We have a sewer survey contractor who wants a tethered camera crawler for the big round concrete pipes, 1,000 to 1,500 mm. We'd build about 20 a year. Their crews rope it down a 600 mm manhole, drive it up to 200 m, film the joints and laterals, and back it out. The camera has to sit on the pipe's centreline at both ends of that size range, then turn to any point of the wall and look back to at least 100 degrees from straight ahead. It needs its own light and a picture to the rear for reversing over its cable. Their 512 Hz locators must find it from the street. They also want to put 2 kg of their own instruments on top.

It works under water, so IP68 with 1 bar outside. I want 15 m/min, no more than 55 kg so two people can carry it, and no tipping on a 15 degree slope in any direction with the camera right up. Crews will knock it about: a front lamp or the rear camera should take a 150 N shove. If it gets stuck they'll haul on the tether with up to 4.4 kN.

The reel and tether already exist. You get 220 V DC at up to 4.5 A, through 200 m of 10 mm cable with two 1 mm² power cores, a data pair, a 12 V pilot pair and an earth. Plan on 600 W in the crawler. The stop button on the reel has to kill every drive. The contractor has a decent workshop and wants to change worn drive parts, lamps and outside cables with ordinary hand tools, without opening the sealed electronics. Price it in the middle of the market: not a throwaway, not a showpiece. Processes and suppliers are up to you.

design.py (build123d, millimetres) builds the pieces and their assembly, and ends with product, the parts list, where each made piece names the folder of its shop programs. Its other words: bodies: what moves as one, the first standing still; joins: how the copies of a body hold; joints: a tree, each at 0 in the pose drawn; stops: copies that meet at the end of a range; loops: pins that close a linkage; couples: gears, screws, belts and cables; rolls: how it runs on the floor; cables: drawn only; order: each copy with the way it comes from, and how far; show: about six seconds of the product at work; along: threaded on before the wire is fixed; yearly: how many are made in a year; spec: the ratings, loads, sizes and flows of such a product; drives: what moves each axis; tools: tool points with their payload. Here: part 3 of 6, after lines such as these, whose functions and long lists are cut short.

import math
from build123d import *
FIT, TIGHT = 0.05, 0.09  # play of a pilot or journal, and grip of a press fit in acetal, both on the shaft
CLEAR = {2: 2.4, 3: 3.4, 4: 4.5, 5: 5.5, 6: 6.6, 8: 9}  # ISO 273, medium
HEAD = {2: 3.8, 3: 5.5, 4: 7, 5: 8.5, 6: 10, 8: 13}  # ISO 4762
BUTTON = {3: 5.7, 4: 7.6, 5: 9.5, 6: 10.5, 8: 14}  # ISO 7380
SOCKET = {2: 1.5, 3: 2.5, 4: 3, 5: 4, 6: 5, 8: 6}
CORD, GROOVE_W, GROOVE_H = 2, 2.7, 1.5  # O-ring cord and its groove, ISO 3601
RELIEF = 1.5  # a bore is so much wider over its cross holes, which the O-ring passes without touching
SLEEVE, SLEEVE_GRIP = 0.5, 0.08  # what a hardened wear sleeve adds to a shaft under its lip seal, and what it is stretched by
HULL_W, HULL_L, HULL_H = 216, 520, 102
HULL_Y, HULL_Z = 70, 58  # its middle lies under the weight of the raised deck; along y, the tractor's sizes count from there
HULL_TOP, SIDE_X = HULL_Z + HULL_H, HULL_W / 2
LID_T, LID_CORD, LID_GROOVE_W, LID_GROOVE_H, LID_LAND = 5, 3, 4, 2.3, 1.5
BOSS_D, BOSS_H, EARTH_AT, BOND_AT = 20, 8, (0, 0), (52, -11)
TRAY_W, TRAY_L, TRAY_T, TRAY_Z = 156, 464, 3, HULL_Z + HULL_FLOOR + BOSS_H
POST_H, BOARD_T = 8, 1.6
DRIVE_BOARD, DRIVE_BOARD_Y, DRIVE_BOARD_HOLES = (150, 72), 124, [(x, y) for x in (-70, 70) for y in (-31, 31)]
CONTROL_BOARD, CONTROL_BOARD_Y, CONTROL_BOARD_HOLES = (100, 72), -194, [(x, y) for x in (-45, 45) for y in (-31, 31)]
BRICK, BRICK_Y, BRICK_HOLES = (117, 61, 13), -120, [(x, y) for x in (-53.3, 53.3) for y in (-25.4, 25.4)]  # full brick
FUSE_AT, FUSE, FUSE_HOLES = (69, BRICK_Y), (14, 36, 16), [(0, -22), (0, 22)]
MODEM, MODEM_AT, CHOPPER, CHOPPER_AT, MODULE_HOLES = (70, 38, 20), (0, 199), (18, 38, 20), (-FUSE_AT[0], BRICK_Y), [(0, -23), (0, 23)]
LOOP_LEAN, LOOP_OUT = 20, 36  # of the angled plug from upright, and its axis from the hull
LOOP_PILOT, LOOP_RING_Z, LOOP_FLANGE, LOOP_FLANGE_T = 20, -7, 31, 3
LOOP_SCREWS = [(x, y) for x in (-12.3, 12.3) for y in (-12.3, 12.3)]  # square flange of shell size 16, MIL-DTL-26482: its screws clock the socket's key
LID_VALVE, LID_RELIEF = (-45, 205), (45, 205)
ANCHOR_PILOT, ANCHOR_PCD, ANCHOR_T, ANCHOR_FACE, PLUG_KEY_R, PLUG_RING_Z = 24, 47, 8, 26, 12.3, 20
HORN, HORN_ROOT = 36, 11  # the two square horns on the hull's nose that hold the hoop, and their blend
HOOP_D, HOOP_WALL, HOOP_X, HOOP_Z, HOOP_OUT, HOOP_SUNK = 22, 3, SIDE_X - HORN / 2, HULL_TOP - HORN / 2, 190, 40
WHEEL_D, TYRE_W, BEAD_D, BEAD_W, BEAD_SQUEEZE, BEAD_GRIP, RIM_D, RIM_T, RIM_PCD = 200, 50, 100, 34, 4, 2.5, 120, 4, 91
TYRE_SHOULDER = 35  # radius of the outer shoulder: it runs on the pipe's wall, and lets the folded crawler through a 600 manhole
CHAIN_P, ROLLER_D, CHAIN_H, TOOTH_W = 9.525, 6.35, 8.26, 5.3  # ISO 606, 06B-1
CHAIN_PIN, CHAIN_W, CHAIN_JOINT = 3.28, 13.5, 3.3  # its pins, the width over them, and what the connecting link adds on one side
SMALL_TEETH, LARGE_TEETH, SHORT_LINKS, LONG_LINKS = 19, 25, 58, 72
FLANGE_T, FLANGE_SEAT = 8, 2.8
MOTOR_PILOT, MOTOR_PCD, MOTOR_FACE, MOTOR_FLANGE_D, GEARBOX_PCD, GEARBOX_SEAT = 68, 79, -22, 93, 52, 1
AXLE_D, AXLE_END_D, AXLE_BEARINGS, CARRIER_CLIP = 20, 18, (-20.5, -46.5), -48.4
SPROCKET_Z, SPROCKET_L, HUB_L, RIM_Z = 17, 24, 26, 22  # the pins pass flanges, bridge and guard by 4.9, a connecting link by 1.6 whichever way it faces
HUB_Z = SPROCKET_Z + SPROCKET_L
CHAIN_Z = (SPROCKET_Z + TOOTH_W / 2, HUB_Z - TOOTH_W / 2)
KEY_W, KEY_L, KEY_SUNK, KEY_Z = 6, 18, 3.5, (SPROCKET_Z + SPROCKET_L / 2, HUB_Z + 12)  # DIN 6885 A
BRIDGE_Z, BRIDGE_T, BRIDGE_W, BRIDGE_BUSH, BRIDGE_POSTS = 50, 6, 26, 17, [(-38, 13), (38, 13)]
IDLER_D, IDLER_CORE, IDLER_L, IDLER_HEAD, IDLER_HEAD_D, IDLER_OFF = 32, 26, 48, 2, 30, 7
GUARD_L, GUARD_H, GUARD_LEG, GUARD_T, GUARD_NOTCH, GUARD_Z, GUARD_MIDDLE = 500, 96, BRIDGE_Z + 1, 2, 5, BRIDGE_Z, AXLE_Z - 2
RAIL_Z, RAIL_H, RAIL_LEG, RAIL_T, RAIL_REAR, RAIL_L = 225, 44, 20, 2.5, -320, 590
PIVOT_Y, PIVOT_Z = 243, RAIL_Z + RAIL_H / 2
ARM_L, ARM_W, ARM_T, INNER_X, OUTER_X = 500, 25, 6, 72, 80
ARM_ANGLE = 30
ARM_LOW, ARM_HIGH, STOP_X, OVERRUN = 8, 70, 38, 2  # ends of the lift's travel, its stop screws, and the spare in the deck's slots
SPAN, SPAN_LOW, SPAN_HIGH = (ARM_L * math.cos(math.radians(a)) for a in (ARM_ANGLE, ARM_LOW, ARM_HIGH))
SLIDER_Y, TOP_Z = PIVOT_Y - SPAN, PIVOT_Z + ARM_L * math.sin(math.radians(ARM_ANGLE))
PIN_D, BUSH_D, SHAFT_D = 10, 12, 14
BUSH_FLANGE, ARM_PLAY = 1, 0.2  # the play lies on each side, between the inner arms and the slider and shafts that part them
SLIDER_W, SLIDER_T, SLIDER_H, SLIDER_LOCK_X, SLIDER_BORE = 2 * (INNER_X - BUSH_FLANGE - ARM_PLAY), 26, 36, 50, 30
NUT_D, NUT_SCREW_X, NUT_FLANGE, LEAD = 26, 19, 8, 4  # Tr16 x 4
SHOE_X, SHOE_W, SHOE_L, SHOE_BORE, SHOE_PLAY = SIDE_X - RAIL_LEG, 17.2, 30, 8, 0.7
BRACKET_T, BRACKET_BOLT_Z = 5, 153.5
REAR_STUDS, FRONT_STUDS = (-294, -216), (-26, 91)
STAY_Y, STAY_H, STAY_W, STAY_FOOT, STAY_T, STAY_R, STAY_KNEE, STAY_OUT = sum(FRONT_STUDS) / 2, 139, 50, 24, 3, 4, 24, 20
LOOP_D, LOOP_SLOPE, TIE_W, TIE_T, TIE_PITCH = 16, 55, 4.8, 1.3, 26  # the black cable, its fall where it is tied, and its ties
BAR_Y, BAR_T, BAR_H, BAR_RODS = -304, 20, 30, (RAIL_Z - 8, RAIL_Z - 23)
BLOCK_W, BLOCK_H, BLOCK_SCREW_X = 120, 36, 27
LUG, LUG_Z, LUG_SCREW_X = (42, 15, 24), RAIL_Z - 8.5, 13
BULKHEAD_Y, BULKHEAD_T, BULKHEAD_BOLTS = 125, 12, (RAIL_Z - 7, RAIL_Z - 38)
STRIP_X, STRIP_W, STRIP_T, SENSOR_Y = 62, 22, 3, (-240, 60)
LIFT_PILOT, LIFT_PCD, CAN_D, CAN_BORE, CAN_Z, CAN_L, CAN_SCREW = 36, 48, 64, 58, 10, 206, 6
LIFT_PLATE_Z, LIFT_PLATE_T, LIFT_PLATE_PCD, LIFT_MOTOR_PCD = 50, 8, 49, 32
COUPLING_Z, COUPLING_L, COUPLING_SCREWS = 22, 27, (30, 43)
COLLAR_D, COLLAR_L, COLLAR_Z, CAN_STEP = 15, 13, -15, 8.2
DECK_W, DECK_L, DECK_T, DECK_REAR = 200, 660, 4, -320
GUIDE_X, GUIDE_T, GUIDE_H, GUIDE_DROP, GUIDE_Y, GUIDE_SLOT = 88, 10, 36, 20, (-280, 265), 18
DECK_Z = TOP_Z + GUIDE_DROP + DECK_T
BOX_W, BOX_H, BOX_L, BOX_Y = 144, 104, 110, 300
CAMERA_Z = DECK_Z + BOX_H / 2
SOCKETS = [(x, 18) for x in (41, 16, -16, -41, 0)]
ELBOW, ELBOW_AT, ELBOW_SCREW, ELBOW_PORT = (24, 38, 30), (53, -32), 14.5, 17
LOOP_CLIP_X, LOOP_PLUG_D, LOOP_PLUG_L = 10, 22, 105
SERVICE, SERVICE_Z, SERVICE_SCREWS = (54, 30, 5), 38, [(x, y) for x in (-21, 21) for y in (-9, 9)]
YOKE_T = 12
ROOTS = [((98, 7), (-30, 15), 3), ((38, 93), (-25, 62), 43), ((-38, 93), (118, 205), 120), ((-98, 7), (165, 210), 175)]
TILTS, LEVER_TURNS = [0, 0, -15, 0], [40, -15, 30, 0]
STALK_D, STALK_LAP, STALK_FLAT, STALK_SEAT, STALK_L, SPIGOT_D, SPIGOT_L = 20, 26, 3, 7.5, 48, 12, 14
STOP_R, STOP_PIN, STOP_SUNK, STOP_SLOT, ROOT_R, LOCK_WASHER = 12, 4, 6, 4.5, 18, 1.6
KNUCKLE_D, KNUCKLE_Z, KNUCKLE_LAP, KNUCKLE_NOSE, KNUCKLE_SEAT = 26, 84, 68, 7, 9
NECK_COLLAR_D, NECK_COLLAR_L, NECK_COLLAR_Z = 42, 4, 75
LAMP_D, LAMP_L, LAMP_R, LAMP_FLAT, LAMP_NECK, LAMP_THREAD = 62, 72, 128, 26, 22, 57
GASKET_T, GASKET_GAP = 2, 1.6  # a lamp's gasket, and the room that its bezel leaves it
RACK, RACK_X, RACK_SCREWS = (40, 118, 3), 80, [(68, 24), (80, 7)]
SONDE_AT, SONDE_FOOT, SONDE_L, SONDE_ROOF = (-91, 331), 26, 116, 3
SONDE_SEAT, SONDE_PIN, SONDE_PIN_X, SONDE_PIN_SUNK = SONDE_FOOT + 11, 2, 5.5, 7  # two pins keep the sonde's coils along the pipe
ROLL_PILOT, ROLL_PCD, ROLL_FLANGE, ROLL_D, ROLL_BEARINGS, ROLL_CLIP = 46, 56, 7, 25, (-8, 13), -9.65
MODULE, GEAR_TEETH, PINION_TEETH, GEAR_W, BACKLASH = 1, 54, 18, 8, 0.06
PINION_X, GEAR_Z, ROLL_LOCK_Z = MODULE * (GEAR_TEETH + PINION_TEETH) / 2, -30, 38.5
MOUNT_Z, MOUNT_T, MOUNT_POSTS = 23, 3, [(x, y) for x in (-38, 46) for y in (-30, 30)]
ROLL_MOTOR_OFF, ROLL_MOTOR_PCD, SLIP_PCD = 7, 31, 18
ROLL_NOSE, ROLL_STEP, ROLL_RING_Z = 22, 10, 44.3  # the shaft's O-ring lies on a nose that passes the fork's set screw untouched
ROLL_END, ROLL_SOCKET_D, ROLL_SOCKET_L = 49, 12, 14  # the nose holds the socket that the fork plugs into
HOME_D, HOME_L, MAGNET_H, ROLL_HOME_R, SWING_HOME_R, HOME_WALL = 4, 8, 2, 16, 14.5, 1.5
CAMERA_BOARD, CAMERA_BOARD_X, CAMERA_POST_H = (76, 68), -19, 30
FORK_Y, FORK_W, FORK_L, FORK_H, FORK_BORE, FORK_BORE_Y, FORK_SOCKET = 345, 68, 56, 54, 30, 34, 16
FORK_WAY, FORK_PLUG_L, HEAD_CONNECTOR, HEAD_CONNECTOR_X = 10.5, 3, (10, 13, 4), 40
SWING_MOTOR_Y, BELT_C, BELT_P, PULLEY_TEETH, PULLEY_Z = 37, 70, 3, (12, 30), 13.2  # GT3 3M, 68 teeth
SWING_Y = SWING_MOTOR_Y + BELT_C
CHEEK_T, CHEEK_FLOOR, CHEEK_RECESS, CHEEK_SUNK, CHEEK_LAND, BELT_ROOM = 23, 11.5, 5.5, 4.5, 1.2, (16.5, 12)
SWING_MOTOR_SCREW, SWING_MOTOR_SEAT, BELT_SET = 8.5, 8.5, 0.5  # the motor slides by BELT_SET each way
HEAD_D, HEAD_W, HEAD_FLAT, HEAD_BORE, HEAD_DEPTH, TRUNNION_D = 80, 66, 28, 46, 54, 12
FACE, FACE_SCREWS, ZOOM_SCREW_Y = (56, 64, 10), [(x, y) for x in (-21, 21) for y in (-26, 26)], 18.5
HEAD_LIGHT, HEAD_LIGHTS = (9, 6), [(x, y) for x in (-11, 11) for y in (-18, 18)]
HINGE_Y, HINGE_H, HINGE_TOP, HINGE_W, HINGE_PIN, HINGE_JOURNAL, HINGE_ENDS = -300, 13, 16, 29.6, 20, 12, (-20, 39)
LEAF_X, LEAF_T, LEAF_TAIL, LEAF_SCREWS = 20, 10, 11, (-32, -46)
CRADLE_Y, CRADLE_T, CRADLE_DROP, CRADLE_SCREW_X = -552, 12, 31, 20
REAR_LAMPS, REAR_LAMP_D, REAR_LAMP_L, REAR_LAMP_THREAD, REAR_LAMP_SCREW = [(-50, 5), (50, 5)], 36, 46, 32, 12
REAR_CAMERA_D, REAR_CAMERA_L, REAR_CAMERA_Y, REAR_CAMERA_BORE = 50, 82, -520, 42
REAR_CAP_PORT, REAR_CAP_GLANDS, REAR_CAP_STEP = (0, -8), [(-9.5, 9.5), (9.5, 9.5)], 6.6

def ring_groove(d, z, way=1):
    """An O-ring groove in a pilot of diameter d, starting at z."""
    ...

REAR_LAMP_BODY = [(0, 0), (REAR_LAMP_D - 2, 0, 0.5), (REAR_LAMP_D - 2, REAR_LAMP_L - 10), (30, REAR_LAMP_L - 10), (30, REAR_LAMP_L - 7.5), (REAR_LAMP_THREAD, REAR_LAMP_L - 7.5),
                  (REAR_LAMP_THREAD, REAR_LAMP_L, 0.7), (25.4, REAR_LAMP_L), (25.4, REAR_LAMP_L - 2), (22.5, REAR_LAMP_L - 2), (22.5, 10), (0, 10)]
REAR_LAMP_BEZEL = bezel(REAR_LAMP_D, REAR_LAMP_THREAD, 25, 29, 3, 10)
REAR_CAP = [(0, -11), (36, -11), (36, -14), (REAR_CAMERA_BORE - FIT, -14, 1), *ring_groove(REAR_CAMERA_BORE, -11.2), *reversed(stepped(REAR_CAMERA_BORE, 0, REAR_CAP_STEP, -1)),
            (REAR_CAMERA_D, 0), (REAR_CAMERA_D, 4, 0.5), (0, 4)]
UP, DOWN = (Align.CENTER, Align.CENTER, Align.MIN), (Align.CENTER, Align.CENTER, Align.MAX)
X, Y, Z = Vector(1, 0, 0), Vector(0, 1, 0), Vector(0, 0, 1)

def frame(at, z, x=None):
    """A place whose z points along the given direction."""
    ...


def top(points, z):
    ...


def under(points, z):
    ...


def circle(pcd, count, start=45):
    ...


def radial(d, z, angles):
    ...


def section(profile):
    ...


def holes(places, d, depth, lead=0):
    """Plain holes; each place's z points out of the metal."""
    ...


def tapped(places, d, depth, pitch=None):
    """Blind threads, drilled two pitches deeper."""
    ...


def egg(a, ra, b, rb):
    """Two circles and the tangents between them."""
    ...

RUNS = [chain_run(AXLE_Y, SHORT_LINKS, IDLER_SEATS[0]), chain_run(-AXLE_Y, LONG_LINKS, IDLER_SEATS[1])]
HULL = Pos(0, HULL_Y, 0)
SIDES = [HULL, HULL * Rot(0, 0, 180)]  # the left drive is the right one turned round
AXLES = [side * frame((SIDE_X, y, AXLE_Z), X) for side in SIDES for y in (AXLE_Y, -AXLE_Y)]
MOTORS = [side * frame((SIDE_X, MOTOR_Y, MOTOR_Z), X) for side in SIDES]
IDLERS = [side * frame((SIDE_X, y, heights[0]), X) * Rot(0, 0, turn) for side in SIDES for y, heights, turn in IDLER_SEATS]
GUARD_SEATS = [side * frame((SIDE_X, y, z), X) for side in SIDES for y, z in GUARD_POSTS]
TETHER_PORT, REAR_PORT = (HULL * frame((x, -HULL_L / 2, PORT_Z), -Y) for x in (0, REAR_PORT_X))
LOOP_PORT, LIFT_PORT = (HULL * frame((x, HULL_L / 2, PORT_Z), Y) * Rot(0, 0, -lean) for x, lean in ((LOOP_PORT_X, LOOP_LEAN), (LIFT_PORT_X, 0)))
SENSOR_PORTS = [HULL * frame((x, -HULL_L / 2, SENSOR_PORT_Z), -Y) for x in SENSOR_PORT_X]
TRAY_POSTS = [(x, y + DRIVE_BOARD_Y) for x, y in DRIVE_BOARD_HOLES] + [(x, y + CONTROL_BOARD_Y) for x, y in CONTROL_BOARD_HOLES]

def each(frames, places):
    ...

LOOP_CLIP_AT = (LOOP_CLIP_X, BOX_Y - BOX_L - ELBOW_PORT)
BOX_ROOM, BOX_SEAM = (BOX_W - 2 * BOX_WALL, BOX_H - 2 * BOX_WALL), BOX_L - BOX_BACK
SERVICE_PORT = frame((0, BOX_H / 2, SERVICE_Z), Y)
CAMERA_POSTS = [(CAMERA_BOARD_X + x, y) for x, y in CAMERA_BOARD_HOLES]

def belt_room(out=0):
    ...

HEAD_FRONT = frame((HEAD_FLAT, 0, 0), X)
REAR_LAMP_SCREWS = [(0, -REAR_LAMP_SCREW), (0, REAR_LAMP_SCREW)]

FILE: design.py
def make_rear_camera_cap():
    with BuildPart() as cap:
        revolve(section(REAR_CAP), axis=Axis.Z)
        holes(top([REAR_CAP_PORT], 4), 16, 15)  # EN 60423, M16 x 1.5
        holes(top(REAR_CAP_GLANDS, 4), 8, 15)
        tapped(radial(REAR_CAMERA_BORE + RELIEF, -4.5, [0, 180]), 3, 5.8)
    return cap.part


def make_rear_lamp_body():
    """For an MR8 bulb."""
    with BuildPart() as body:
        revolve(section(REAR_LAMP_BODY), axis=Axis.Z)
        holes(under([(0, 0)], 0), 8, 10)
        tapped(under(REAR_LAMP_SCREWS, 0), 3, 5.5)
    return body.part


def make_rear_lamp_bezel():
    with BuildPart() as ring:
        revolve(section(REAR_LAMP_BEZEL), axis=Axis.Z)
    return ring.part


# ---------------------------------------------------------------- bought parts, drawn simply
def solid_of(profile):
    with BuildPart() as piece:
        revolve(section(profile), axis=Axis.Z)
    return piece.part


def ring(bore, outside, length):
    return solid_of([(bore, 0), (outside, 0), (outside, length), (bore, length)])


def hexagon(flats, z=0):
    with BuildSketch(Plane.XY.offset(z)) as shape:
        RegularPolygon(flats / 2, 6, major_radius=False)
    return shape.sketch


def screw(standard, d, length):
    tip = [(0, -length), (d, -length, 0.12 * d)]
    profile, high, key = {
        "ISO4762": ([(d, 0), (HEAD[d], 0), (HEAD[d], d, 0.1 * d), (0, d)], d, SOCKET[d]),
        "ISO7380": ([(d, 0), (BUTTON.get(d, 0), 0), (BUTTON.get(d, 0), 0.1 * d), (1.5 * d, 0.36 * d), (0.85 * d, 0.55 * d), (0, 0.55 * d)], 0.55 * d, 0.62 * d),
        "ISO10642": ([(d, -0.62 * d), (2.24 * d, 0), (0, 0)], 0, 0.62 * d),
        "ISO4026": ([(d, 0), (0, 0)], 0, d / 2),
        "ROD": ([(d, 0, 0.12 * d), (0, 0)], 0, 0),
    }[standard]
    with BuildPart() as piece:
        revolve(section(tip + profile), axis=Axis.Z)
        if key:
            extrude(hexagon(key, high), -0.45 * d, mode=Mode.SUBTRACT)
    return piece.part


def nut(d, flats, high, collar=0):
    with BuildPart() as piece:
        extrude(hexagon(flats), high)
        if collar:
            Cylinder(0.45 * flats, high + collar, align=UP)
        Cylinder(d / 2, high + collar, align=UP, mode=Mode.SUBTRACT)
    return piece.part


def o_ring(bore):
    with BuildPart() as piece:
        Torus((bore + CORD) / 2, CORD / 2)
    return piece.part


def cord_ring(width, length, corner, out, cord):
    """An O-ring as it lies round a pocket."""
    with BuildSketch() as path:
        RectangleRounded(width + 2 * out, length + 2 * out, corner + out)
    with BuildPart() as piece:
        with BuildSketch(Plane.XZ):
            with Locations((width / 2 + out, 0)):
                Circle(cord / 2)
        sweep(path=path.wire())
    return piece.part


def cover_ring():
    """An O-ring as it lies round the belt's room."""
    out = CHEEK_LAND + GROOVE_W / 2
    with BuildPart() as piece:
        with BuildSketch(Plane.XZ):
            with Locations((-BELT_ROOM[0] - out, 0)):
                Circle(CORD / 2)
        sweep(path=belt_room(out).wire())
    return piece.part


def inner_ring(bore, outside, width):
    return ring(bore, bore + 0.32 * (outside - bore), width)


def outer_ring(bore, outside, width):
    inside = bore + 0.32 * (outside - bore) + 0.5
    return solid_of([(inside, 0), (outside, 0, 0.3), (outside, width, 0.3), (inside, width)])


def shaft_seal(d, outside, w):
    """The closed side lies on z = 0."""
    h = outside - d
    return solid_of([(d + 0.4 * h, 0), (outside, 0, 0.4), (outside, w, 0.4), (d + 0.75 * h, w), (d + 0.75 * h, 0.28 * w), (d + 0.5 * h, 0.28 * w), (d + 0.5 * h, 0.95 * w), (d + 0.25 * h, 0.95 * w), (d - 0.2, 0.76 * w), (d - 0.2, 0.64 * w)])


def clip(bore, outside, t, gap):
    with BuildPart() as piece:
        with BuildSketch():
            Circle(outside / 2)
            Circle(bore / 2, mode=Mode.SUBTRACT)
            Rectangle(outside, gap, align=(Align.MAX, Align.CENTER), mode=Mode.SUBTRACT)
        extrude(amount=t)
    return piece.part


def parallel_key(w, length):
    """It lies along z, its underside on x = 0."""
    with BuildPart() as piece:
        with BuildSketch(Plane.YZ):
            SlotOverall(length, w, rotation=90)
        extrude(amount=w)
    return piece.part


def flanged_bush(length, d=PIN_D):
    return solid_of([(d + 0.04, BUSH_FLANGE - length), (d + 2, BUSH_FLANGE - length, 0.3), (d + 2, 0), (d + 8, 0), (d + 8, BUSH_FLANGE), (d + 0.04, BUSH_FLANGE)])


def wear_sleeve(d, length):
    return ring(d - SLEEVE_GRIP, d + SLEEVE, length)


def standoff(d, flats, length, stud):
    with BuildPart() as piece:
        extrude(hexagon(flats), length)
        Cylinder(d / 2, stud, align=DOWN)
        holes([Pos(0, 0, length)], d, min(length - 1.5, 9))
    return piece.part


def gland(thread, flats, high, cable, reach=6):
    with BuildPart() as piece:
        revolve(section([(cable, -reach), (thread, -reach), (thread, 0), (flats - 1, 0), (flats - 1, high, 2), (cable, high)]), axis=Axis.Z)
        extrude(hexagon(flats), 0.22 * high)
        extrude(hexagon(flats, 0.4 * high), 0.35 * high)
        Cylinder(cable / 2, high, align=UP, mode=Mode.SUBTRACT)
    return piece.part


def wing_screw(d, length):
    with BuildPart() as piece:
        revolve(section([(0, -length), (d, -length, 0.12 * d), (d, 0), (2 * d, 0), (1.5 * d, 1.4 * d), (0, 1.4 * d)]), axis=Axis.Z)
        for s in (1, -1):
            extrude(Plane.XZ * egg((s * 0.4 * d, 0.7 * d), 0.5 * d, (s * 1.9 * d, 1.9 * d), 0.8 * d), 0.2 * d, both=True)
    return piece.part


def clamping_lever(d, length):
    """Its seat lies on z = 0, its arm points along x."""
    with BuildPart() as piece:
        for x, z, w, h in ((0, 14, 8.7, 7), (13.5, 17.2, 7.6, 5.9), (29, 24.1, 9, 6.2), (45, 27.2, 9.5, 5.6)):
            with BuildSketch(Plane((x, 0, z), x_dir=Y, z_dir=X)):
                Ellipse(w / 2, h / 2)
        loft()
        revolve(section([(0, -length), (d, -length, 0.12 * d), (d, 0), (10, 0), (10, 4), (14, 4), (12.4, 20, 1), (0, 20)]), axis=Axis.Z)
    return piece.part


def cable_tie():
    """Round two strands and the stay, whose face lies on x = 0."""
    with BuildPart() as piece:
        with BuildSketch():
            for out, mode in ((TIE_T, Mode.ADD), (0, Mode.SUBTRACT)):
                with Locations((-1.5 * LOOP_D, 0)):
                    Circle(LOOP_D / 2 + out, mode=mode)
                    Rectangle(1.5 * LOOP_D + STAY_T + out, LOOP_D + 2 * out, align=(Align.MIN, Align.CENTER), mode=mode)
        extrude(amount=TIE_W / 2, both=True)
        with Locations((STAY_T + 3.4, 0, 0)):
            Box(5.6, 8, 7.9)
    return piece.part


def pipe_clip(d, high):
    """It stands on z = 0, and holds a round along x."""
    with BuildPart() as piece:
        with BuildSketch(Plane.YZ):
            Rectangle(d, high, align=(Align.CENTER, Align.MIN))
            with Locations((0, high)):
                Circle(d / 2 + 2.5)
                Circle(d / 2, mode=Mode.SUBTRACT)
                Rectangle(0.85 * d, d, align=(Align.CENTER, Align.MIN), mode=Mode.SUBTRACT)
        extrude(amount=7, both=True)
        holes(under([(0, 0)], 0), 4, 7.5)
    return piece.part


def panel_socket(d, reach, flange, nose):
    """Its body screws into the wall; the plug's nut screws onto the same size outside."""
    return solid_of([(0.45 * d, -reach), (d, -reach), (d, 0), (flange, 0, 0.5), (flange, 5, 0.5), (d, 5), (d, nose, 0.5), (0, nose), (0, 0), (0.45 * d, 0)])


def flange_socket():
    """Its pilot seals in the wall with an O-ring; its key lies square to the flange."""
    with BuildPart() as piece:
        with BuildSketch():
            RectangleRounded(LOOP_FLANGE, LOOP_FLANGE, 3)
        extrude(amount=LOOP_FLANGE_T)
        revolve(section([(9, -9), (LOOP_PILOT - FIT, -9, 0.5), *ring_groove(LOOP_PILOT, LOOP_RING_Z), (LOOP_PILOT - FIT, 0), (20, 0), (20, 15, 0.5), (0, 15), (0, 0), (9, 0)]), axis=Axis.Z)
        holes(top(LOOP_SCREWS, LOOP_FLANGE_T), CLEAR[3], LOOP_FLANGE_T)
    return piece.part


def cable_plug(d, nut, body, length, cable):
    """The socket's wall lies on z = 0; the nut turns, the body and the cable don't."""
    return solid_of([(d, 7), (nut, 7, 1), (nut, 24, 1), (body, 24), (body, 0.6 * length), (cable + 4, 0.6 * length + 4), (cable + 3, length), (cable + 0.2, length), (cable + 0.2, 36), (0, 36), (0, 15), (d, 15)])


def m8_socket():
    return solid_of([(0, -12), (10, -12), (10, 0), (13, 0), (13, 3), (8, 3), (8, -4), (0, -4)])


def m8_plug():
    return solid_of([(0, -6), (8, -6), (8, 0), (10, 0), (10, 14), (7, 22), (4.2, 22), (4.2, 12), (0, 12)])


LOOP_OUTLET = frame((0, 0, LOOP_OUT), -Y)


def angled_plug():
    with BuildPart() as piece:
        revolve(section([(20, 7), (26, 7, 1), (26, 22, 1), (LOOP_PLUG_D, 22), (LOOP_PLUG_D, LOOP_OUT + 12, 3), (0, LOOP_OUT + 12), (0, 15), (20, 15)]), axis=Axis.Z)
        with Locations(LOOP_OUTLET):
            Cone(10.5, 9.5, 60, align=UP)
        holes([LOOP_OUTLET * Pos(0, 0, 60)], 16.2, 40)
    return piece.part


def tether_plug():
    with BuildPart() as piece:
        revolve(section([(0, 18), (20 - FIT, 18, 0.5), *ring_groove(20, PLUG_RING_Z), (20 - FIT, ANCHOR_FACE), (30, ANCHOR_FACE), (30, 14.5), (38, 14.5, 1), (38, 40, 2), (28, 40), (28, 70), (20, 70),
                         (20, 80), (0, 80)]), axis=Axis.Z)
        holes(under([(0, PLUG_KEY_R)], ANCHOR_FACE), 2.2, 5.5)
    return piece.part


def ring_nut():
    with BuildPart() as piece:
        revolve(section([(6, 0), (13, 0), (13, 22, 1.5), (0, 22), (0, 17), (6, 17)]), axis=Axis.Z)
        with Locations((0, 0, 35)):
            Torus(16, 1.8, rotation=(0, 90, 0))
    return piece.part


def fill_valve():
    with BuildPart() as piece:
        revolve(section([(0, -5), (10, -5), (10, 0), (8, 0), (8, 17), (10, 17), (10, 30, 1.5), (0, 30)]), axis=Axis.Z)
        extrude(hexagon(14), 5)
    return piece.part


def relief_valve():
    with BuildPart() as piece:
        revolve(section([(0, -5), (10, -5), (10, 0), (13, 0), (13, 18, 1.5), (0, 18)]), axis=Axis.Z)
        extrude(hexagon(14), 5)
    return piece.part


def gear_motor(d, gears, can_d, can, boss, shaft, screws, thread, deep, off=0):
    """Gearbox, motor and encoder; the face lies on z = 0."""
    back = gears + can
    with BuildPart() as piece:
        with Locations((off, 0)):
            Cylinder(d / 2, gears, align=DOWN)
            Cylinder(can_d / 2, back, align=DOWN)
            Cylinder(0.45 * can_d, back + 0.28 * can_d, align=DOWN)
        Cylinder(boss[0] / 2, boss[1], align=UP)
        holes([Pos(0, 0, boss[1])], shaft + 0.2, boss[1] + 8)
        holes(top(screws, 0), thread, deep)
    return piece.part

def motor_shaft(d, length, flat=0, keyway=0):
    with BuildPart() as piece:
        revolve(section([(0, -7.8), (d, -7.8), (d, length, 0.3), (0, length)]), axis=Axis.Z)
        if flat:
            with Locations((d / 2, 0, length)):
                Box(2 * flat, d, 0.7 * length, align=DOWN, mode=Mode.SUBTRACT)
        if keyway:
            with BuildSketch(Plane.YZ.offset(d / 2 - 3)):
                with Locations((0, keyway)):
                    SlotOverall(KEY_L, 5, rotation=90)
            extrude(amount=5, mode=Mode.SUBTRACT)
    return piece.part


def sprocket(teeth, bore, hub, key, rows):
    """A gap between two teeth and the keyway point along x."""
    r, seat = CHAIN_P / 2 / math.sin(math.pi / teeth), 0.51 * ROLLER_D
    with BuildPart() as piece:
        for z in rows:
            with BuildSketch(Plane.XY.offset(z - TOOTH_W / 2)):
                Circle(r + 2)
                with PolarLocations(r, teeth):
                    add(egg((0, 0), seat, (4, 0), seat + 1.4), mode=Mode.SUBTRACT)
            extrude(amount=TOOTH_W)
        Cylinder(hub / 2, SPROCKET_L, align=UP)
        Cylinder(bore / 2, SPROCKET_L, align=UP, mode=Mode.SUBTRACT)
        Box(bore / 2 + key / 2 - 0.2, key, SPROCKET_L, align=(Align.MIN, Align.CENTER, Align.MIN), mode=Mode.SUBTRACT)
        if len(rows) > 1:
            holes(radial(hub, SPROCKET_L / 2, [0]), 5, hub / 2)
    return piece.part


def chain(pins):
    links = [Location((p + q) / 2, math.degrees(math.atan2(q.Y - p.Y, q.X - p.X))) for p, q in zip(pins, pins[1:] + pins[:1])]
    with BuildPart() as piece:
        for plates, inside in ((links[::2], 2.9), (links[1::2], 4.3)):
            with BuildSketch(Plane.XY.offset(inside), Plane.XY.offset(-inside - 1.3)):
                with Locations(*plates):
                    SlotCenterToCenter(CHAIN_P, CHAIN_H)
            extrude(amount=1.3)
        with Locations(*pins):
            Cylinder(ROLLER_D / 2, 9)
            Cylinder(CHAIN_PIN / 2, CHAIN_W)
        with Locations(*pins[1:3]):  # the connecting link
            Cylinder(CHAIN_PIN / 2, CHAIN_W / 2 + CHAIN_JOINT, align=UP)
    return piece.part


def tyre():
    bead, bore, w, r = (BEAD_W + BEAD_SQUEEZE) / 2, BEAD_D - BEAD_GRIP, TYRE_W / 2, WHEEL_D / 2
    crown = w - TYRE_SHOULDER
    with BuildPart() as piece:
        with BuildSketch(Plane.XZ):
            with BuildLine():
                Polyline((r - TYRE_SHOULDER, w), (RIM_D / 2 + 1, bead), (bore / 2, bead), (bore / 2, -bead), (RIM_D / 2 + 1, -bead))
                ThreePointArc((RIM_D / 2 + 1, -bead), (r - 22, -w), (r - 6, 5 - w))
                TangentArc((r, crown), (r - 6, 5 - w), tangent=(0, -1))
                TangentArc((r, crown), (r - TYRE_SHOULDER, w), tangent=(0, 1))
            make_face()
        revolve(axis=Axis.Z)
        for s in (1, -1):  # the knobs of the two shoulders alternate
            with BuildSketch(Plane.XY.offset(crown + s * 3)):
                with PolarLocations(r, 18, s * 5):
                    Rectangle(20, 12)
            extrude(amount=s * w, mode=Mode.SUBTRACT)
    return piece.part


def converter():
    with BuildPart() as piece:
        Box(*BRICK, align=UP)
        holes(top(BRICK_HOLES, BRICK[2]), CLEAR[3], BRICK[2])
    return piece.part


def fuse_holder():
    with BuildPart() as piece:
        Box(*FUSE, align=UP)
        Box(10, 52, 2, align=UP)
        holes(top(FUSE_HOLES, 2), CLEAR[3], 2)
    return piece.part


def flanged_module(size):
    with BuildPart() as piece:
        Box(*size, align=UP)
        Box(size[0], 54, 2, align=UP)
        holes(top(MODULE_HOLES, 2), CLEAR[3], 2)
    return piece.part


RING_TERMINAL_BARE_HOLE = 4.3  # hole in the palm
RING_TERMINAL_BARE_B = 8  # palm width
RING_TERMINAL_BARE_T = 1.6  # palm thickness
RING_TERMINAL_BARE_L = 18  # length overall
RING_TERMINAL_BARE_TUBE = 4.2  # tube diameter
RING_TERMINAL_BARE_INNER = 2.6  # tube bore
RING_TERMINAL_BARE_BARREL = 7  # tube length for the crimp


def make_ring_terminal_bare_lug():
    end = RING_TERMINAL_BARE_L - RING_TERMINAL_BARE_B / 2
    with BuildPart() as lug:
        with BuildSketch():
            Circle(RING_TERMINAL_BARE_B / 2)
            with Locations((RING_TERMINAL_BARE_B / 4, 0)):
                Rectangle(RING_TERMINAL_BARE_B / 2 + 0.2, RING_TERMINAL_BARE_B)
            Circle(RING_TERMINAL_BARE_HOLE / 2, mode=Mode.SUBTRACT)
        extrude(amount=RING_TERMINAL_BARE_T)
        with BuildSketch(Plane.YZ.offset(RING_TERMINAL_BARE_B / 2)):  # the flat palm opens into the tube
            with Locations((0, RING_TERMINAL_BARE_T / 2)):
                RectangleRounded(RING_TERMINAL_BARE_B, RING_TERMINAL_BARE_T, 0.2 * RING_TERMINAL_BARE_T)
        with BuildSketch(Plane.YZ.offset(end - RING_TERMINAL_BARE_BARREL)):
            with Locations((0, RING_TERMINAL_BARE_TUBE / 2)):
                RectangleRounded(RING_TERMINAL_BARE_TUBE, RING_TERMINAL_BARE_TUBE, RING_TERMINAL_BARE_TUBE / 2 - 0.02)  # as good as round
        loft()
        with BuildSketch(Plane.YZ.offset(end - RING_TERMINAL_BARE_BARREL)):
            with Locations((0, RING_TERMINAL_BARE_TUBE / 2)):
                Circle(RING_TERMINAL_BARE_TUBE / 2)
        extrude(amount=RING_TERMINAL_BARE_BARREL)
        with BuildSketch(Plane.YZ.offset(end)):
            with Locations((0, RING_TERMINAL_BARE_TUBE / 2)):
                Circle(RING_TERMINAL_BARE_INNER / 2)
        extrude(amount=-RING_TERMINAL_BARE_BARREL, mode=Mode.SUBTRACT)
        with Locations((end - RING_TERMINAL_BARE_BARREL + 1.3, 0, RING_TERMINAL_BARE_TUBE)):
            Cylinder(0.8, RING_TERMINAL_BARE_TUBE, mode=Mode.SUBTRACT)  # to see that the wire is home
    return lug.part


def lead_screw():
    rear = BAR_Y + BAR_T / 2 + 1.2 - BULKHEAD_Y
    with BuildPart() as piece:
        revolve(section([(0, rear - 11), (PIN_D - FIT, rear - 11, 0.5), (PIN_D - FIT, rear), (16, rear, 1), (16, COLLAR_Z, 0.5), (PIN_D, COLLAR_Z), (PIN_D, 19, 0.5), (8, 19), (8, 35.5, 0.3), (0, 35.5)]), axis=Axis.Z)
        with Locations((4, 0, 35.5)):
            Box(2, 8, 10, align=DOWN, mode=Mode.SUBTRACT)
    return piece.part


def lead_nut():
    with BuildPart() as piece:
        with BuildSketch(Plane.XY.offset(SLIDER_T / 2)):
            Circle(25)
            Rectangle(50, 30, mode=Mode.INTERSECT)
        extrude(amount=NUT_FLANGE)
        Cylinder((NUT_D - FIT) / 2, SLIDER_T)
        holes([Pos(0, 0, SLIDER_T / 2 + NUT_FLANGE)], 16.1, SLIDER_T + NUT_FLANGE)
        holes(top([(-NUT_SCREW_X, 0), (NUT_SCREW_X, 0)], SLIDER_T / 2 + NUT_FLANGE), CLEAR[5], NUT_FLANGE)
    return piece.part


PULLEY_R = [n * BELT_P / 2 / math.pi - 0.38 for n in PULLEY_TEETH]


def pulley(k, bore, flat, flanged=False):
    r = PULLEY_R[k]
    with BuildPart() as piece:
        with BuildSketch():
            Circle(r)
            with PolarLocations(r - 0.3, PULLEY_TEETH[k]):
                Circle(0.9, mode=Mode.SUBTRACT)
        extrude(amount=8.8)
        if flanged:
            with Locations((0, 0, 0), (0, 0, 7.8)):
                Cylinder(r + 2, 1, align=UP)
        with BuildSketch():
            Circle((bore + FIT) / 2)
            with Locations(((bore + FIT) / 2, 0)):
                Rectangle(2 * flat, bore, mode=Mode.SUBTRACT)
        extrude(amount=8.8, mode=Mode.SUBTRACT)
    return piece.part


def belt():
    with BuildPart() as piece:
        for out, mode in ((1.2, Mode.ADD), (0, Mode.SUBTRACT)):
            extrude(egg((0, 0), PULLEY_R[1] + out, (BELT_C, 0), PULLEY_R[0] + out), 6, Z, mode=mode)
    return piece.part


def slip_ring():
    with BuildPart() as piece:
        revolve(section([(5.2, 0), (24, 0), (24, 2), (12.5, 2), (12.5, 18), (0, 18), (0, 6), (5.2, 6)]), axis=Axis.Z)
        holes(top(circle(SLIP_PCD, 3, 60), 2), CLEAR[2], 2)
    return piece.part


def sonde():
    """Its coils lie along y, so that its field is that of a rod along the pipe: a peak straight above it, and a null ahead and behind."""
    with BuildPart() as piece:
        revolve(section([(0, 0), (20.6, 0, 1), (20.6, 22), (8, 22), (8, 94), (20.6, 94), (20.6, 98.8, 1), (0, 98.8)]), axis=Axis.Z)
        with BuildSketch(Plane.XZ):
            with Locations((0, 58)), GridLocations(0, 14, 1, 5):
                Circle(5)
        extrude(amount=9, both=True)
        holes(under([(SONDE_PIN_X, 0)], 0), SONDE_PIN + 0.2, 4)
    return piece.part


def keyed_nose(play=0):
    """The section by which the fork's plug enters its socket; the flat lies toward the set screw."""
    with BuildSketch() as shape:
        Circle(4 + play)
        with Locations((0, 3 + play)):
            Rectangle(8, 2, align=(Align.CENTER, Align.MIN), mode=Mode.SUBTRACT)
    return shape.sketch


def fork_socket():
    """The roll shaft's end lies on z = 0."""
    with BuildPart() as piece:
        revolve(section([(0, -ROLL_SOCKET_L), (ROLL_SOCKET_D - FIT, -ROLL_SOCKET_L, 0.3), (ROLL_SOCKET_D - FIT, -2), (0, -2)]), axis=Axis.Z)
        extrude(keyed_nose(0.1), -7.5, mode=Mode.SUBTRACT)
    return piece.part


def fork_plug():
    """Its flange lies on z = 0."""
    with BuildPart() as piece:
        extrude(keyed_nose(), -7)
        chamfer(edges().group_by(Axis.Z)[0], 0.5)
        revolve(section([(0, -1.5), (ROLL_SOCKET_D - 0.2, -1.5, 0.3), (ROLL_SOCKET_D - 0.2, 0), (FORK_WAY - FIT, 0), (FORK_WAY - FIT, FORK_PLUG_L, 0.3), (0, FORK_PLUG_L)]), axis=Axis.Z)
    return piece.part


def head_connector():
    with BuildPart() as piece:
        Box(*HEAD_CONNECTOR, align=UP)
    return piece.part


def zoom_camera():
    with BuildPart() as piece:
        Box(32, 30, 48, align=DOWN)
        Box(12, 42, 2, align=DOWN)
        Cylinder(11, 5, align=UP)
        holes(top([(0, s * ZOOM_SCREW_Y) for s in (1, -1)], 0), CLEAR[2], 2)
    return piece.part


def board_camera():
    with BuildPart() as piece:
        Box(24, 24, 14, align=DOWN)
        Cylinder(6, 11, align=UP)
    return piece.part


def bulb(profile, pin, pitch):
    """A reflector lamp with two pins; its rim lies on z = 0."""
    with BuildPart() as piece:
        revolve(section(profile), axis=Axis.Z)
        with Locations(*top(circle(pitch, 2), profile[-1][1])):
            Cylinder(pin / 2, 5, align=DOWN)
    return piece.part


def bulb_holder(d, length, pin, pitch):
    with BuildPart() as piece:
        revolve(section([(0, 0), (d, 0, 1), (d, length), (0, length)]), axis=Axis.Z)
        holes(top(circle(pitch, 2), length), pin, 5.5)
    return piece.part


def dome_glass():
    with BuildPart() as piece:
        with BuildSketch(Plane.XZ):
            with BuildLine():
                Polyline((12.3, 5), (12.3, 3), (14.5, 3), (14.5, 0), (0, 0), (0, 13))
                TangentArc((0, 13), (12.3, 5), tangent=(1, 0))
            make_face()
        revolve(axis=Axis.Z)
    return piece.part


# ---------------------------------------------------------------- where the copies lie
def lifted(places, z, flip=False):
    return [p * Pos(0, 0, z) * Rot(180 * flip, 0, 0) for p in places]


def forward(x, y, z):
    return frame((x, y, z), Y, -X)


def backward(x, y, z):
    return frame((x, y, z), -Y)


def both(x, y, z):
    """Right and left, z outward."""
    return [frame((s * x, y, z), s * X) for s in (1, -1)]


FLIP, TURN = Rot(180, 0, 0), [turn % (360 / LARGE_TEETH) for _, turn in RUNS] * 2
WHEELS = [axle * Rot(0, 0, turn) for axle, turn in zip(AXLES, TURN)]
BOARD_Z = TRAY_Z + TRAY_T + POST_H
LID_Z = HULL_TOP + LID_T
MIDDLE_Y, MIDDLE_Z = PIVOT_Y - SPAN / 2, (PIVOT_Z + TOP_Z) / 2
INNER_ARMS = [frame((s * INNER_X, MIDDLE_Y, MIDDLE_Z), s * X, Y.rotate(Axis.X, ARM_ANGLE)) for s in (1, -1)]
OUTER_ARMS = [frame((s * OUTER_X, MIDDLE_Y, MIDDLE_Z), s * X, Y.rotate(Axis.X, 180 - ARM_ANGLE)) for s in (1, -1)]
ARM_BUSH = lambda k, out: Pos(k * ARM_L / 2, 0, ARM_T) if out else frame((k * ARM_L / 2, 0, 0), -Z)
STUDS = [frame((s * SIDE_X, y, PIVOT_Z), s * X) for s in (1, -1) for y in REAR_STUDS + FRONT_STUDS]
RODS = [frame((s * SIDE_X, BAR_Y, z), s * X) for s in (1, -1) for z in BAR_RODS]
NUT_SEATS = lifted(STUDS[:6] + RODS, BRACKET_T) + lifted(STUDS[:5:-1], BRACKET_T + STAY_T)  # the last one takes the ring nut
SLIDER, LIFT = backward(0, SLIDER_Y, PIVOT_Z), forward(0, BULKHEAD_Y, PIVOT_Z)
LIFT_MOTOR, CAN_END = LIFT * Pos(0, 0, LIFT_PLATE_Z + LIFT_PLATE_T) * FLIP, LIFT * Pos(0, 0, CAN_Z + CAN_L)
CAN_PORT = CAN_END * Pos(0, 0, 4)
STRIP_Z = RAIL_Z - BAR_H - STRIP_T
SENSORS = top([(STRIP_X, y) for y in SENSOR_Y], STRIP_Z)
BOX, ROLL = backward(0, BOX_Y, CAMERA_Z), forward(0, BOX_Y + YOKE_T, CAMERA_Z)
BOX_ELBOW, MOUNT = BOX * Pos(*ELBOW_AT, BOX_L), BOX * Pos(0, 0, MOUNT_Z)
ELBOW_OUT = BOX_ELBOW * frame((-ELBOW[0] / 2, 0, ELBOW_PORT), -X)
ROLL_MOTOR = forward(PINION_X, BOX_Y - MOUNT_Z - MOUNT_T, CAMERA_Z)
PINION = ROLL_MOTOR * Rot(0, 0, 180 / PINION_TEETH)
# The hull's seals lie back to back: one lip faces the water, the other the nitrogen. The lift's and the camera's single lips face the water
SEAL_PAIR = [Pos(0, 0, -0.5) * way for way in (Rot(0, 0, 0), FLIP)]
CHEEKS = [frame((s * FORK_W / 2, FORK_Y + SWING_Y, CAMERA_Z), s * X, -Y) for s in (1, -1)]
SWING_MOTOR, HEAD_AT = CHEEKS[0] * Pos(BELT_C, 0, CHEEK_RECESS), frame((0, FORK_Y + SWING_Y, CAMERA_Z), X)
LENS = HEAD_AT * HEAD_FRONT
STALKS = [frame((x, BOX_Y - STALK_FLAT, CAMERA_Z + z), X.rotate(Axis.Y, -a), Y) for (x, z), _, a in ROOTS]
NECKS = [stalk * Pos(0, 0, KNUCKLE_Z) * Rot(0, tilt, 0) * Pos(0, 0, -KNUCKLE_Z) for stalk, tilt in zip(STALKS, TILTS)]
LAMPS = [neck * frame((-LAMP_NECK, 0, LAMP_R), X, -Z) for neck in NECKS]
SONDE = Pos(*SONDE_AT, DECK_Z)
HINGE, CRADLE = Pos(0, HINGE_Y, DECK_Z + HINGE_H), backward(0, CRADLE_Y, DECK_Z - CRADLE_DROP)
LEAVES = [HINGE * frame((s * LEAF_X, 0, 0), X) for s in (1, -1)]
REAR_CASE, REAR_END = (way(0, REAR_CAMERA_Y, DECK_Z - CRADLE_DROP) for way in (backward, forward))
BACK_LAMPS = each([CRADLE], top(REAR_LAMPS, CRADLE_T))
RING_MID = GROOVE_W / 2
EARTH, BOND, TOOTHED = HULL * Pos(*EARTH_AT, TRAY_Z), HULL * Pos(*BOND_AT, TRAY_Z + TRAY_T), 0.5  # the toothed washers lie under the terminals, on bare metal
TERMINALS = [EARTH * Pos(0, 0, TOOTHED) * Rot(0, 0, 180), EARTH * Pos(0, 0, TOOTHED + RING_TERMINAL_BARE_T), BOND * Pos(0, 0, TOOTHED) * Rot(0, 0, 180)]
BRIDGE_SEATS = each(MOTORS, top(BRIDGE_POSTS, FLANGE_T))
STAY = frame((-SIDE_X - BRACKET_T - STAY_T, STAY_Y, PIVOT_Z), X)
LOOP_TIE = STAY * frame((0, STAY_H, -STAY_OUT), X.rotate(Axis.Z, -LOOP_SLOPE), Z)
LIFT_STOPS = [(way(s * STOP_X, face, PIVOT_Z), abs(PIVOT_Y - span - face) - SLIDER_T / 2)  # the seat of each stop screw, and how far it stands out
              for way, face, span in ((forward, BAR_Y + BAR_T / 2, SPAN_LOW), (backward, BULKHEAD_Y - BULKHEAD_T, SPAN_HIGH)) for s in (1, -1)]


def aboard(points, z):
    """Upright places in or on the hull."""
    return each([HULL], top(points, z))


SWING_MOTOR_SEATS = each(CHEEKS[:1], top([(BELT_C, s * SWING_MOTOR_SCREW) for s in (1, -1)], SWING_MOTOR_SEAT))

PLACES = {
    "Hull": aboard([(0, 0)], HULL_Z),
    "Nose hoop": aboard([(0, HULL_L / 2 + HORN)], HOOP_Z),
    "Lid": aboard([(0, 0)], HULL_TOP),
    "Lid O-ring": aboard([(0, 0)], HULL_TOP - LID_GROOVE_H / 2),
    "Tray": aboard([(0, 0)], TRAY_Z),
    "Board standoff": aboard(TRAY_POSTS, TRAY_Z + TRAY_T),
    "Drive board": aboard([(0, DRIVE_BOARD_Y)], BOARD_Z),
    "Control board": aboard([(0, CONTROL_BOARD_Y)], BOARD_Z),
    "Power converter": aboard([(0, BRICK_Y)], TRAY_Z + TRAY_T),
    "Fuse holder": aboard([FUSE_AT], TRAY_Z + TRAY_T),
    "Modem": aboard([MODEM_AT], TRAY_Z + TRAY_T),
    "Brake chopper": aboard([CHOPPER_AT], TRAY_Z + TRAY_T),
    "Earth terminal": TERMINALS,
    "Earth washer": [EARTH, BOND],
    "Axle carrier": AXLES,
    "Carrier O-ring": lifted(AXLES, RING_MID - 8),
    "Axle seal": each(AXLES, SEAL_PAIR),
    "Axle bearing outer ring": each(AXLES, [Pos(0, 0, z) for z in AXLE_BEARINGS]),
    "Axle bearing inner ring": each(AXLES, [Pos(0, 0, z) for z in AXLE_BEARINGS]),
    "Carrier circlip": lifted(AXLES, CARRIER_CLIP + 0.1),
    "Axle": WHEELS,
    "Axle sleeve": lifted(WHEELS, -8),
    "Axle key": each(WHEELS, [Pos(AXLE_END_D / 2 - KEY_SUNK, 0, z) for z in KEY_Z]),
    "Axle sprocket": [wheel * (Pos(0, 0, HUB_Z) * FLIP if k % 2 else Pos(0, 0, SPROCKET_Z)) for k, wheel in enumerate(WHEELS)],
    "Wheel hub": lifted(WHEELS, HUB_Z),
    "Tyre": lifted(WHEELS, HUB_Z + RIM_Z + BEAD_W / 2),
    "Rim ring": lifted(WHEELS, HUB_Z + RIM_Z + BEAD_W),
    "Wheel washer": lifted(WHEELS, HUB_Z + HUB_L),
    "Motor flange": MOTORS,
    "Flange O-ring": lifted(MOTORS, RING_MID - 8),
    "Motor seal": each(MOTORS, SEAL_PAIR),
    "Motor bearing outer ring": lifted(MOTORS, -17.5),
    "Motor bearing inner ring": lifted(MOTORS, -17.5),
    "Drive motor": lifted(MOTORS, MOTOR_FACE),
    "Drive motor shaft": lifted(MOTORS, MOTOR_FACE),
    "Sealing washer": each(MOTORS, top(circle(GEARBOX_PCD, 4, 0), GEARBOX_SEAT)),
    "Motor key": each(MOTORS, [Pos(4.5, 0, KEY_Z[0])]),
    "Motor sprocket": lifted(MOTORS, SPROCKET_Z),
    "Short chain": lifted(MOTORS, CHAIN_Z[0]),
    "Long chain": lifted(MOTORS, CHAIN_Z[1]),
    "Bridge spacer": BRIDGE_SEATS,
    "Shaft bridge": lifted(MOTORS, BRIDGE_Z),
    "Bridge bush": lifted(MOTORS, BRIDGE_Z, True),
    "Chain tensioner": each(IDLERS, [Pos(0, IDLER_OFF, 0)]),
    "Tensioner roller": each(IDLERS, [Pos(0, IDLER_OFF, 0)]),
    "Guard standoff": GUARD_SEATS,
    "Chain guard": each(SIDES, [frame((SIDE_X + GUARD_Z + GUARD_T, 0, GUARD_MIDDLE), -X, -Y)]),
    "Tether anchor": [TETHER_PORT],
    "Anchor O-ring": lifted([TETHER_PORT], RING_MID - 10),
    "Tether socket insert": lifted([TETHER_PORT], 4),
    "Tether plug": [TETHER_PORT],
    "Tether bend guard": [TETHER_PORT],
    "Plug O-ring": lifted([TETHER_PORT], PLUG_RING_Z + RING_MID),
    "Plug key": [TETHER_PORT * Pos(0, PLUG_KEY_R, ANCHOR_FACE - 5)],
    "Fill valve": aboard([LID_VALVE], LID_Z) + [BOX * SERVICE_PORT * Pos(0, 0, SERVICE[2])],
    "Relief valve": aboard([LID_RELIEF], LID_Z),
    "Loop socket": [ELBOW_OUT],
    "Loop flange socket": [LOOP_PORT],
    "Loop socket O-ring": lifted([LOOP_PORT], LOOP_RING_Z + RING_MID),
    "Loop angled plug": [LOOP_PORT],
    "Loop plug": [ELBOW_OUT],
    "Loop clip": [Pos(*LOOP_CLIP_AT, DECK_Z)],
    "Loop stay": [STAY],
    "Loop tie": lifted([LOOP_TIE], -TIE_PITCH / 2),
    "Coil tie": lifted([LOOP_TIE], TIE_PITCH / 2),
    "Hull socket": [REAR_PORT, LIFT_PORT, CAN_PORT],  # the last one sits in the lift motor's can
    "Hull plug": [REAR_PORT, LIFT_PORT, CAN_PORT],
    "Sensor socket": SENSOR_PORTS,
    "Sensor plug": lifted(SENSOR_PORTS, 3),
    "Gland M16": [REAR_END * Pos(*REAR_CAP_PORT, 4)],
    "Gland M8": lifted(LAMPS, 0, True) + lifted([SONDE], SONDE_FOOT + SONDE_L) + lifted(BACK_LAMPS, 0, True) + each([REAR_END], top(REAR_CAP_GLANDS, 4)),
    "Rear bracket": [frame((x, 0, PIVOT_Z), X) for x in (SIDE_X, -SIDE_X - BRACKET_T)],
    "Front bracket": [frame((x, 0, PIVOT_Z), X) for x in (SIDE_X, -SIDE_X - BRACKET_T)],
    "Rail": [frame((s * SIDE_X, RAIL_REAR, PIVOT_Z), -s * X) for s in (1, -1)],
    "Weld stud": STUDS,
    "Stud washer": NUT_SEATS,
    "Stud nut": lifted(NUT_SEATS[:-1], 1.6),
    "Ring nut": lifted(NUT_SEATS[-1:], 1.6),
    "Cross bar": [Pos(0, BAR_Y, RAIL_Z)],
    "Tow lug": [Pos(0, BAR_Y - BAR_T / 2, LUG_Z)],
    "Screw block": [Pos(0, BAR_Y, RAIL_Z)],
    "Screw bush": [forward(0, BAR_Y + BAR_T / 2, PIVOT_Z)],
    "Block wing screw": [Pos(BLOCK_SCREW_X, BAR_Y, RAIL_Z + BLOCK_H)],
    "End plate": [backward(0, BAR_Y - BAR_T / 2, PIVOT_Z)],
    "Bulkhead": [LIFT],
    "Stop nut": [seat for seat, _ in LIFT_STOPS],
    "Sensor strip": [Pos(STRIP_X, 0, STRIP_Z)],
    "Limit sensor": SENSORS,
    "Limit sensor face": SENSORS,
    "Sensor nut": lifted(SENSORS, 0, True) + lifted(SENSORS, STRIP_T),
    "Lead screw": [LIFT],
    "Lead nut": [SLIDER],
    "Slider": [SLIDER],
    "Slider pin": both(SLIDER_W / 2 - SLIDER_BORE, SLIDER_Y, PIVOT_Z),
    "Shoe": both(SHOE_X, SLIDER_Y, PIVOT_Z),
    "Spacer": both(INNER_X + ARM_T + 0.1, SLIDER_Y, PIVOT_Z) + both(INNER_X + ARM_T + 0.1, PIVOT_Y, TOP_Z),
    "Arm": INNER_ARMS + OUTER_ARMS,
    "Inner arm bush": each(INNER_ARMS, [ARM_BUSH(-1, False), ARM_BUSH(0, True), ARM_BUSH(1, False)]),
    "Outer arm bush": each(OUTER_ARMS, [ARM_BUSH(-1, True), ARM_BUSH(0, False)]),
    "Pivot pin": lifted(both(SIDE_X - RAIL_T, PIVOT_Y, PIVOT_Z), 0, True),
    "Pivot washer": both(SIDE_X, PIVOT_Y, PIVOT_Z),
    "Centre shaft": [frame((0, MIDDLE_Y, MIDDLE_Z), X)],
    "Front shaft": [frame((0, PIVOT_Y, TOP_Z), X)],
    "Rear shaft": [frame((0, SLIDER_Y, TOP_Z), X)],
    "Pivot clip": both(OUTER_X + ARM_T + 0.12, MIDDLE_Y, MIDDLE_Z) + both(OUTER_X - 1.12, PIVOT_Y, PIVOT_Z),
    "Deck roller": both(OUTER_X + ARM_T + 0.1, SLIDER_Y, TOP_Z),
    "Deck rail": [frame((x, PIVOT_Y, TOP_Z), X) for x in (GUIDE_X, -GUIDE_X - GUIDE_T)],
    "Deck": [Pos(0, 0, DECK_Z - DECK_T)],
    "Lift housing": [LIFT],
    "Thrust collar": lifted([LIFT], COLLAR_Z),
    "Lift seal": lifted([LIFT], -3.5, True),
    "Thrust bearing outer ring": lifted([LIFT], -2),
    "Thrust bearing inner ring": lifted([LIFT], -2),
    "Lift circlip": lifted([LIFT], 12.1),
    "Lead screw lock nut": lifted([LIFT], 12),
    "Coupling": lifted([LIFT], COUPLING_Z),
    "Lift motor plate": lifted([LIFT], LIFT_PLATE_Z),
    "Lift motor": [LIFT_MOTOR],
    "Lift motor shaft": [LIFT_MOTOR],
    "Motor can": lifted([LIFT], CAN_Z),
    "Can cap": [CAN_END],
    "Can O-ring": lifted([LIFT], 20.5 + RING_MID) + lifted([CAN_END], RING_MID - 13.2),
    "Camera block": [BOX],
    "Block O-ring": lifted([BOX], GROOVE_H / 2) + lifted([BOX], BOX_SEAM - GROOVE_H / 2),
    "Block cover": lifted([BOX], BOX_SEAM),
    "Lamp socket": each([BOX], top(SOCKETS, BOX_L)),
    "Lamp plug": each([BOX], top(SOCKETS, BOX_L + 3)),
    "Cable elbow": [BOX_ELBOW],
    "Elbow O-ring": lifted([BOX_ELBOW], GROOVE_H / 2),
    "Service plate": [BOX * SERVICE_PORT],
    "Service O-ring": lifted([BOX * SERVICE_PORT], GROOVE_H / 2),
    "Lamp yoke": [BOX],
    "Stop pin": each(STALKS, [frame((STALK_FLAT - STOP_SUNK, 0, STOP_R), X)]),
    "Accessory rack": lifted([BOX], -YOKE_T - RACK[2]),
    "Sonde post": [SONDE],
    "Sonde O-ring": lifted([SONDE], SONDE_FOOT + 1.5),
    "Sonde pin": each([SONDE], under([(SONDE_PIN_X, 0)], SONDE_PIN_SUNK) + top([(SONDE_PIN_X, 0)], SONDE_SEAT - SONDE_PIN_SUNK)),
    "Sonde": lifted([SONDE], SONDE_SEAT),
    "Sonde case": lifted([SONDE], SONDE_FOOT),
    "Gland nut": lifted([SONDE], SONDE_FOOT + SONDE_L - SONDE_ROOF, True),
    "Roll housing": [ROLL],
    "Roll O-ring": lifted([ROLL], RING_MID - 6),
    "Roll seal": lifted([ROLL], 22),
    "Roll sleeve": lifted([ROLL], 21),
    "Roll bearing outer ring": [ROLL * Pos(0, 0, z) for z in ROLL_BEARINGS],
    "Roll bearing inner ring": [ROLL * Pos(0, 0, z) for z in ROLL_BEARINGS],
    "Roll circlip": lifted([ROLL], ROLL_CLIP + 0.05),
    "Roll shaft": [ROLL],
    "Shaft O-ring": lifted([ROLL], ROLL_RING_Z + RING_MID),
    "Roll gear": lifted([ROLL], GEAR_Z),
    "Roll pinion": lifted([PINION], 7),
    "Roll motor": [ROLL_MOTOR],
    "Roll motor shaft": [PINION],
    "Mount standoff": each([BOX], top(MOUNT_POSTS, 0)),
    "Motor mount": [MOUNT],
    "Home magnet": [ROLL * Pos(0, -ROLL_HOME_R, GEAR_Z), HEAD_AT * Pos(-SWING_HOME_R, 0, -HEAD_W / 2)],
    "Home sensor": [MOUNT * Pos(0, -ROLL_HOME_R, -3), CHEEKS[1] * Pos(SWING_HOME_R, 0, HOME_WALL)],
    "Slip ring": lifted([MOUNT], MOUNT_T),
    "Slip ring rotor": lifted([MOUNT], MOUNT_T),
    "Rotor sleeve": lifted([MOUNT], -0.5, True),
    "Camera board standoff": each([MOUNT], top(CAMERA_POSTS, MOUNT_T)),
    "Camera board": [MOUNT * Pos(CAMERA_BOARD_X, 0, MOUNT_T + CAMERA_POST_H)],
    "Fork base": [Pos(0, FORK_Y, CAMERA_Z)],
    "Fork socket": lifted([ROLL], ROLL_END),
    "Fork plug": lifted([ROLL], ROLL_END),
    "Head connector": [CHEEKS[1] * Pos(HEAD_CONNECTOR_X, 0, CHEEK_FLOOR)],
    "Fork O-ring": both(FORK_W / 2 - GROOVE_H / 2, FORK_Y + FORK_BORE_Y, CAMERA_Z),
    "Fork arm": CHEEKS,
    "Swing seal": lifted(CHEEKS, 6, True),
    "Trunnion sleeve": lifted(CHEEKS, -1),
    "Swing bearing outer ring": lifted(CHEEKS, CHEEK_FLOOR - 5),
    "Swing bearing inner ring": lifted(CHEEKS, CHEEK_FLOOR - 5),
    "Trunnion circlip": lifted(CHEEKS, CHEEK_FLOOR + 0.08),
    "Swing motor": [SWING_MOTOR],
    "Swing motor shaft": [SWING_MOTOR],
    "Swing motor washer": SWING_MOTOR_SEATS,
    "Motor pulley": [CHEEKS[0] * Pos(BELT_C, 0, PULLEY_Z)],
    "Head pulley": lifted([HEAD_AT], FORK_W / 2 + PULLEY_Z),
    "Swing belt": lifted(CHEEKS[:1], PULLEY_Z + 1.4),
    "Cover O-ring": lifted(CHEEKS, CHEEK_T - GROOVE_H / 2),
    "Arm cover": lifted(CHEEKS, CHEEK_T),
    "Camera head": [HEAD_AT],
    "Face O-ring": lifted([LENS], -GROOVE_H / 2),
    "Head face": [LENS],
    "Head window": lifted([LENS], FACE[2] - 3),
    "Head light": each([LENS], top(HEAD_LIGHTS, FACE[2] - HEAD_LIGHT[1])),
    "Zoom camera": [LENS],
    "Stalk": STALKS,
    "Knuckle": STALKS,
    "Stalk lock washer": each(STALKS, [frame((-STALK_SEAT, 0, 0), -X)]),
    "Stalk clamp screw": [stalk * frame((-STALK_SEAT - LOCK_WASHER, 0, 0), -X, Z) * Rot(0, 0, turn) for stalk, turn in zip(STALKS, LEVER_TURNS)],
    "Knuckle lock washer": each(NECKS, [frame((0, -KNUCKLE_SEAT, KNUCKLE_Z), -Y)]),
    "Lamp neck": NECKS,
    "Neck collar": lifted(NECKS, NECK_COLLAR_Z),
    "Lamp body": LAMPS,
    "Halogen bulb": lifted(LAMPS, LAMP_L),
    "Bulb holder": lifted(LAMPS, LAMP_L - 52),

    "Lamp gasket": lifted(LAMPS, LAMP_L + (GASKET_GAP - GASKET_T) / 2),
    "Lamp glass": lifted(LAMPS, LAMP_L + GASKET_GAP),
    "Lamp bezel": lifted(LAMPS, LAMP_L),
    "Hinge block": [HINGE],
    "Hinge cap": [HINGE],
